**Three-pole support insulator for flat busbars**

**Who needs it and why**
- Builders of low-voltage switchboards need to carry three phases of flat bar through a cabinet, keep them apart and insulate them from the frame.
- Bars stand on edge between two identical insulators, which studs draw together and fix to the cabinet.
- Builders use two bar thicknesses and want one stock item for both.

**Volume**
- 30,000 single insulators a year, packed in pairs without fasteners.

**Must fit**
- Flat bars to EN 13601: two bars 10 mm thick per phase, or three bars 5 mm thick.
- Phases at 100 mm centres.
- Cabinet rails with holes every 25 mm; stud positions are free on that grid.
- Studs M8, M10 or M12, in insulating sleeves 20 mm outside diameter.
- Tightening torque: M8 10 N·m, M10 and M12 15 N·m.

**Size and mass**
- At most 300 mm long and 40 x 40 mm in section.
- At most 500 g each.

**Use**
- Bars slide in lengthwise by hand once the supports are up, and can grow when warm.
- Sideways play of a bar no more than 1 mm.
- At least 8 mm of air between bars of one phase, for cooling at up to 4,000 A.

**Electrical**
- 1,000 V, 50 Hz, 8 kV impulse.
- Clearance at least 8 mm and creepage at least 14 mm, between phases and to earth.
- Short circuit of 50 kA rms, 105 kA peak, with a pair of insulators every 300 mm.

**Environment**
- Indoors, inside a cabinet, some dust.
- Bars at up to 100 °C for the life of the board.
- Flame rating V-0; glow wire 960 °C.

# The design

**What pulls on it**

Two loads matter. The first is the clamp, which never goes away. An M10 nut at 15 N·m gives about 15 / (0.2 x 0.010) = 7,500 N. M12 at 15 N·m and M8 at 10 N·m both give 6,250 N, so M10 sets the case.

The second is the short circuit. At 105 kA peak and 100 mm centres the phases push on each other with 0.2 x 105² / 0.1 = 22 kN per metre. Over 300 mm that is 6.6 kN, or 3.3 kN for each insulator of a pair. It acts sideways on whatever holds the bars.

**Two bar thicknesses, one piece**

Slots hold the bars sideways and leave them free lengthwise. My first thought is to put both sets of slots on one face. Two 10.5 mm slots with a 10 mm rib take 31 mm, and three 5.5 mm slots with two such ribs take 36.5 mm. With a rib between the sets, that is 77.5 mm of every 100 mm pitch. The 22.5 mm left barely holds a sleeve seat, and 14 mm of creepage is out of reach.

So the thick bars get the top face and the thin bars the bottom one. The fitter turns both insulators until the slots he needs face each other. Both sets centre on the same pole lines.

The 10 mm ribs also set the air gap. In the parallel middle of the slots they thin to 9.65 mm at the tips, still above the 8 mm asked for.

**Where the studs go**

Studs outside the outer phases would leave the middle clear. But the last thin slot ends 118.3 mm from the centre. Add 14 mm of creepage and half a seat, and the stud sits at about 142.6 mm. The two seats alone then span 306 mm, over the 300 mm limit.

I put the two studs midway between the poles, 100 mm apart, which suits the 25 mm rail grid. From the nearest slot to the rim of a seat is then 21 mm. The beam comes out 270 mm long.

The bores are 13 mm at their narrowest, the fine clearance for M12. Each has a seat 20.4 mm across and 5 mm deep on both faces, because either face may be the inner one. The inner seat locates the 20 mm sleeve and the outer one takes the washer. Sleeves must be cut short enough not to carry the clamp load.

A 20 mm washer bears on about 146 mm², so 7,500 N gives 51 MPa. A standard 16 mm M8 washer would touch only some 33 mm² and press at over 180 MPa. M8 studs therefore need 8.4 x 20 washers, at least 3 mm thick so that the small nut doesn't dish them into the bore, and the fitting sheet has to say so. An M10 nut's face may be hardly wider than the bore's rounded mouth, so the thickness of its washer has to be worked out too.

**The section**

Between studs and bars the piece is a beam. The worst case is thick bars, whose nearest centres are 79.5 mm apart across a stud. Treated as simply supported, the moment is 7,500 x 79.5 / 4 = 149 N·m. At 35 x 35 mm, the section through bore and seats has a second moment of about 59,000 mm⁴, which gives 44 MPa. A 30 mm width would give about 63 MPa, more than half the bending strength I expect, and all of it lasting. I keep 35 mm.

The height divides into 10 mm of thick-bar slot, 5 mm of thin-bar slot and 20 mm between them.

**Material and process**

The material must hold its clamp beside hot bars, resist tracking and not burn. Glass-filled polyamide would injection mould quickly, but under a lasting 51 MPa near 100 °C bars it creeps and the studs go slack. Glass-polyester laminate is stiff enough, but milling fifteen slots and two stepped bores in 30,000 pieces a year is slow and leaves cut glass at every slot.

I choose sheet moulding compound (SMC), a flame-retardant polyester with long glass fibre, compression moulded in a heated steel tool. I count on about 120 MPa in bending and service to 150 °C. At an estimated 4.7 minutes a cycle, 30,000 pieces take 2,350 hours, so one cavity is enough on two shifts.

**Shaping it for the press**

The tool opens along the bores, so every slot, pocket and bore draws that way with 1° of draft and no slides. The sides taper one way from the top face, to 33.8 mm wide at the bottom. That keeps the parting line off the sides; flash forms along the top edges and round the mouths of the thick-bar slots, and is tumbled off. The bore pins meet at mid height.

Thick SMC cures slowly and can hide voids. Solid apart from slots and bores, the piece would also weigh about 515 g. I core it with twelve blind pockets, six in each face: 11 x 24 mm on either side of each bore and 7 x 24 mm in the end blocks. They go 13 mm deep from the top and 10 mm from below, and leave a 12 mm web. Under the clamp, the section at an inner pocket's edge sees about 41 MPa before the notch effect of the pocket's corners, close to the 44 MPa at the seat.

The poles are still 20 mm thick between the slots. A blind core, 10 x 3 mm and 14 mm deep, goes into the middle of each thick-bar slot's floor. The bar bridges it and keeps about nine tenths of its seat. All these recesses are blind, so none opens a path through the body.

Eight ejector pins push on the thin-bar face: one on each of the six ribs and one on each end block. Their marks are sunk 0.2 mm so that the face sits flat on the rail.

**Slots that a bar can find**

Slot widths are 10.5 and 5.5 mm at the floor. Draft opens the thick-bar slot to 10.85 mm at the rib tips. Over the last 10 mm toward each mouth the walls curve back by up to 0.8 mm, and the mouth edges have R1, so a slightly skew bar is led in and doesn't chip a corner. The roots have R0.5: a centred bar with corners of R0.25 or more sits flat, and a dead-sharp one stands under 0.1 mm high until it beds in.

In a fault, suppose the whole 3.3 kN lands on one tall rib at mid height. The moment is 3,300 x 5 = 16.5 N·m on a root section of about 540 mm³, or 30 MPa. The wall between the last thick-bar slot and the end pocket is only about 7 mm. As a plain cantilever it would see about 55 MPa under the whole force, and half that when both bars share it. The small root radii raise the local stress above these figures.

The wall behind the last thin slot is weaker still, about 4.3 mm beside the end pocket. With three bars it takes a third of the force, about 26 MPa. It should not take all of it, so thin bars must always be fitted three to a phase.

**Fitting it**

The factory gauges the slots and packs pairs; there are no inserts or bought parts. On site the first insulator goes over the rail holes, then studs and sleeves, then the second insulator with washers and loose nuts. The bars slide in, the nuts are tightened evenly, and spring washers, no more than 20 mm across so that they enter the seat, are meant to keep the preload. Split ones lie flat well below 7,500 N, so a type with travel left has yet to be chosen.

**Check against the brief**

- Size: met, 270 x 35 x 35 mm against 300 x 40 x 40.
- Mass: met, about 246 cm³ x 1.85 = 455 g; the 500 g limit allows a density of up to 2.03.
- Bars, phase centres, rail grid, studs and sleeves: met, with 20 mm washers for every stud size.
- Sliding in: met with the nuts loose, by 0.5 mm of play and the flared mouths.
- Growth: not shown. Only friction holds the bars lengthwise, but the studs press on them with 15,000 N; the force at which they slip, and whether the supports bear it, must be calculated.
- Sideways play: nominally 0.5 mm at the floor and 0.85 mm at the widest of the parallel part, against 1 mm. Bar and slot tolerances have to share the last 0.15 mm, so the slot's limits must be set before the tool is cut.
- Air between bars: met, at least 9.65 mm. Temperature rise at 4,000 A is to be tested in the board.
- Clearance and creepage: met. Phases are at least 63 mm apart, a seat's rim is 21 mm from the nearest slot, and a thick bar stands 25 mm above the rail.
- Some dust: 21 mm of creepage against 14; resistance to tracking is to be tested.
- 1,000 V at 50 Hz and 8 kV impulse: to be tested.
- Tightening torque: to be tested; by calculation 44 MPa against about 120, before notch effects, heat and creep. Warm bars also grow in height and tighten the clamp; the stress with all of these is to be worked out before release. Ordinary steel-joint torques could crack the beam, so the limits go on the fitting sheet.
- 50 kA short circuit: to be tested before the rating is published. The margin at the slot roots is small.
- Bars at 100 °C: within the material's 150 °C; how well the clamp lasts at that heat is to be tested.
- V-0 and glow wire: to be tested on moulded pieces.
- Volume: met with one cavity on two shifts, if the cycle estimate holds.

Two other weak spots remain. About 17.5 mm of compound still stands between the two cores of a pole, so first pieces are cut through there and checked for voids. And two studs clamp the nearest bars hardest; the outer ones rely on their slots and may have about 0.1 mm of lift, an estimate to be checked on a built support.

design.py (build123d, millimetres) builds the pieces and their assembly, and ends with product, the parts list, where each made piece names the folder of its shop programs. Its other words: bodies: what moves as one, the first standing still; order: each copy with the way it comes from, and how far; stands: false if it is held, hung or bolted down; mounted: what a wall, door or bench holds; part_of: the larger machine; carries: the load of its use; yearly: how many are made in a year; spec: the ratings, loads, sizes and flows of such a product; tools: tool points with their payload.

FILE: design.py
from math import radians, tan

from build123d import *


# Beam
LENGTH, WIDTH, HEIGHT = 270, 35, 35
CORNER_R, MOUTH_R, EDGE_R = 4, 1, 0.8
DRAFT = 1

# Slots for EN 13601 flat bars, 10 and 5 thick; widths hold at the floor
POLES, POLE_PITCH = 3, 100
WIDE_COUNT, WIDE_SLOT, WIDE_DEPTH = 2, 10.5, 10
NARROW_COUNT, NARROW_SLOT, NARROW_DEPTH = 3, 5.5, 5
RIB = 10
ROOT_R = 0.5  # a bar with corners of R0.25 or more sits flat between the roots
FLARE, FLARE_LENGTH = 0.8, 10  # lead-in on each wall at both mouths

# Bores for studs M8 to M12 (ISO 273 fine for M12). The seats take an insulating sleeve or,
# under the nut, a washer that is 20 across for every stud (8.4 x 20, ISO 7089 M10, ISO 7092 M12).
STUD_PITCH, BORE_D, BORE_EDGE_R = 100, 13, 0.6
SEAT_D, SEAT_DEPTH = 20.4, 5
SEAT_ROOT_R = 0.2  # within the washer's play

# Coring pockets, opposite each other in both faces
POCKET_ACROSS, POCKET_CORNER_R = 24, 0.5
INNER_POCKET, INNER_POCKET_PITCH = 11, 40
END_POCKET, END_POCKET_PITCH = 7, 252
TOP_POCKET_DEPTH, BOTTOM_POCKET_DEPTH, POCKET_FLOOR_R = 13, 10, 1.5

# A blind core in each wide slot's floor thins the poles for the cure; the bar bridges it
CORE_LENGTH, CORE_WIDTH, CORE_DEPTH, CORE_FLOOR_R = 10, 3, 14, 1

# Ejector marks on the narrow-slot face
RIB_MARK_D, RIB_MARK_Y = 6, 12
END_MARK_D, END_MARK_X, END_MARK_Y = 3, 131.5, 14
MARK_DEPTH = 0.2

WIDE_FLOOR = HEIGHT - WIDE_DEPTH
WAIST = HEIGHT / 2  # where the bores are narrowest
SLOPE = tan(radians(DRAFT))

# Loads on one insulator of a pair
STUD_NEWTONS = 7500  # M10 at 15 N m; M12 is also tightened to 15 N m at most, M8 to 10
FAULT_KA, PEAK_FACTOR, SUPPORT_SPACING = 50, 2.1, 300
FAULT_NEWTONS = round(0.2 * (PEAK_FACTOR * FAULT_KA) ** 2 * SUPPORT_SPACING / POLE_PITCH / 2)


def beam():
    """The plain beam, drafted one way from its top face, so that no parting line crosses its sides."""
    with BuildPart() as plain:
        with BuildSketch(Plane.XY.offset(HEIGHT)):
            RectangleRounded(LENGTH, WIDTH, CORNER_R)
        extrude(amount=-HEIGHT, taper=DRAFT)
    return plain.part


def bar_slot(width, depth):
    """A slot standing on its floor: parallel in the middle, curving open toward both mouths."""
    x, y = width / 2, WIDTH / 2
    with BuildPart() as slot:
        with BuildSketch():
            with BuildLine():
                quarter = Polyline((x + FLARE, y), (0, y), (0, 0), (x, 0), (x, y - FLARE_LENGTH))
                TangentArc(quarter @ 1, quarter @ 0, tangent=(0, 1))
            make_face()
            mirror(about=Plane.YZ)
            mirror(about=Plane.XZ)
        extrude(amount=depth)
        draft(slot.faces().filter_by(Plane.XY, reverse=True), Plane.XY, -DRAFT)
        fillet(slot.edges().group_by(Axis.Z)[0].filter_by(Axis.X, reverse=True), ROOT_R)
    return slot.part


def pockets(depth):
    """The six pockets of one face: beside the bores and in the end blocks."""
    with BuildPart() as cores:
        with BuildSketch():
            with GridLocations(STUD_PITCH, 0, 2, 1), GridLocations(INNER_POCKET_PITCH, 0, 2, 1):
                Rectangle(INNER_POCKET, POCKET_ACROSS)
            with GridLocations(END_POCKET_PITCH, 0, 2, 1):
                Rectangle(END_POCKET, POCKET_ACROSS)
        extrude(amount=depth, taper=DRAFT)
        fillet(cores.edges().group_by(Axis.Z)[-1].filter_by(Axis.Y), POCKET_FLOOR_R)
        fillet(cores.edges().group_by(Axis.Z)[1], POCKET_CORNER_R)
    return cores.part


def wide_floors():
    """The middle of each wide slot's floor."""
    return [Pos(Z=WIDE_FLOOR) * pole * slot for pole in GridLocations(POLE_PITCH, 0, POLES, 1)
            for slot in GridLocations(WIDE_SLOT + RIB, 0, WIDE_COUNT, 1)]


def floor_cores():
    """The six round-ended cores under the wide slots."""
    with BuildPart() as cores:
        with BuildSketch(*wide_floors()):
            SlotOverall(CORE_LENGTH, CORE_WIDTH, rotation=90)
        extrude(amount=-CORE_DEPTH, taper=DRAFT)
        fillet(cores.edges().group_by(Axis.Z)[0], CORE_FLOOR_R)
    return cores.part


def stud_hole():
    """A bore with its two seats, widening both ways from its waist."""
    bore, seat = BORE_D / 2, SEAT_D / 2
    mouth, rim = bore + (WAIST - SEAT_DEPTH) * SLOPE, seat + SEAT_DEPTH * SLOPE
    with BuildPart() as hole:
        with BuildSketch(Plane.XZ) as half:
            Polygon((0, 0), (rim, 0), (seat, SEAT_DEPTH), (mouth, SEAT_DEPTH), (bore, WAIST), (0, WAIST), align=None)
            fillet(half.vertices().sort_by_distance((mouth, SEAT_DEPTH))[0], BORE_EDGE_R)
            fillet(half.vertices().sort_by_distance((seat, SEAT_DEPTH))[0], SEAT_ROOT_R)
        revolve(axis=Axis.Z)
        mirror(about=Plane.XY.offset(WAIST))
    return hole.part


def ejectors():
    """The ejector pins' tips: one on each narrow rib and end block."""
    rib_x = (NARROW_SLOT + RIB) / 2
    with BuildSketch() as tips:
        with GridLocations(POLE_PITCH, 0, POLES, 1), Locations((-rib_x, -RIB_MARK_Y), (rib_x, RIB_MARK_Y)):
            Circle(RIB_MARK_D / 2)
        with Locations((-END_MARK_X, -END_MARK_Y), (END_MARK_X, -END_MARK_Y)):
            Circle(END_MARK_D / 2)
    return tips.sketch


def make_insulator():
    with BuildPart() as body:
        add(beam())

        # Slots with rounded mouths: thick bars on top, thin bars underneath
        for floor, count, width, depth in (
                (Plane.XY.offset(WIDE_FLOOR), WIDE_COUNT, WIDE_SLOT, WIDE_DEPTH),
                (-Plane.XY.offset(NARROW_DEPTH), NARROW_COUNT, NARROW_SLOT, NARROW_DEPTH)):
            slot = bar_slot(width, depth)
            with Locations(floor), GridLocations(POLE_PITCH, 0, POLES, 1), GridLocations(width + RIB, 0, count, 1):
                add(slot, mode=Mode.SUBTRACT)
            mouths = body.edges(Select.NEW).filter_by_position(Axis.Z, EDGE_R, HEIGHT - EDGE_R)
            fillet(mouths, MOUTH_R)

        # Pockets from both faces, with a thick web between, and cores at the poles
        for face, depth in ((Plane.XY, BOTTOM_POCKET_DEPTH), (-Plane.XY.offset(HEIGHT), TOP_POCKET_DEPTH)):
            add(face * pockets(depth), mode=Mode.SUBTRACT)
        add(floor_cores(), mode=Mode.SUBTRACT)

        # Stud holes between the poles
        hole = stud_hole()
        with GridLocations(STUD_PITCH, 0, 2, 1):
            add(hole, mode=Mode.SUBTRACT)

        # Soft edges round both faces
        levels = body.edges().group_by(Axis.Z)
        fillet(levels[0] + levels[-1], EDGE_R)

        # Ejector marks, sunk so that the face sits flat
        extrude(ejectors(), amount=MARK_DEPTH, mode=Mode.SUBTRACT)
    return body.part


if __name__ == "__main__":
    assembly = Compound(children=[
        Location((0, 0, 0)) * make_insulator(),  # Insulator-1
    ])

product = {
    "name": "Flat three-pole busbar insulator",
    "yearly": 30000,  # single bodies; they are packed in pairs, without fasteners
    "pieces": {"Insulator": {"folder": "insulator", "material": "SMC", "finish": "#e4e4da plastic"}},
    "bodies": {"frame": ["Insulator-1"]},
    "order": [{"put": ["Insulator-1"]}],
    "part_of": "low-voltage switchboard",
    "stands": False,
    "mounted": ["Insulator-1"],  # on two sleeved studs that belong to the switchboard
    # The load is the studs' clamp force, entering at the seats and leaving at the slot floors
    "carries": [{"on": ["Insulator-1"], "newtons": 2 * STUD_NEWTONS}],
    "spec": {
        "size": [LENGTH, WIDTH, HEIGHT], "grams": 455,
        # Ratings of the busbar system; the insulator itself carries no current
        "volts": 1000, "amps": 4000, "hz": 50, "ka": FAULT_KA, "bil_kv": 8,
        "watts_lost": 0, "cooling": "AN", "ip": 0,
        "mates": [["Insulator-1", f"holes {STUD_PITCH}"],
                  ["Insulator-1", "busbar slot 10", [(WIDE_SLOT + RIB) / 2, 0, WIDE_FLOOR], [0, 0, 1]],
                  ["Insulator-1", "busbar slot 5", [0, 0, NARROW_DEPTH], [0, 0, -1]],
                  ["Insulator-1", "sleeve seat 20", [STUD_PITCH / 2, 0, HEIGHT - SEAT_DEPTH], [0, 0, 1]]],
        "swap": {"pull": [0, 0, 1], "grip": "Insulator-1", "live": False, "tools": True},
        # A pole's fault force is shared by its slot walls; here all of it acts on one rib
        "loads": [{"on": "Insulator-1", "newtons": FAULT_NEWTONS, "way": [1, 0, 0],
                   "at": [POLE_PITCH - RIB / 2, 0, HEIGHT - WIDE_DEPTH / 2]}],
    },
}
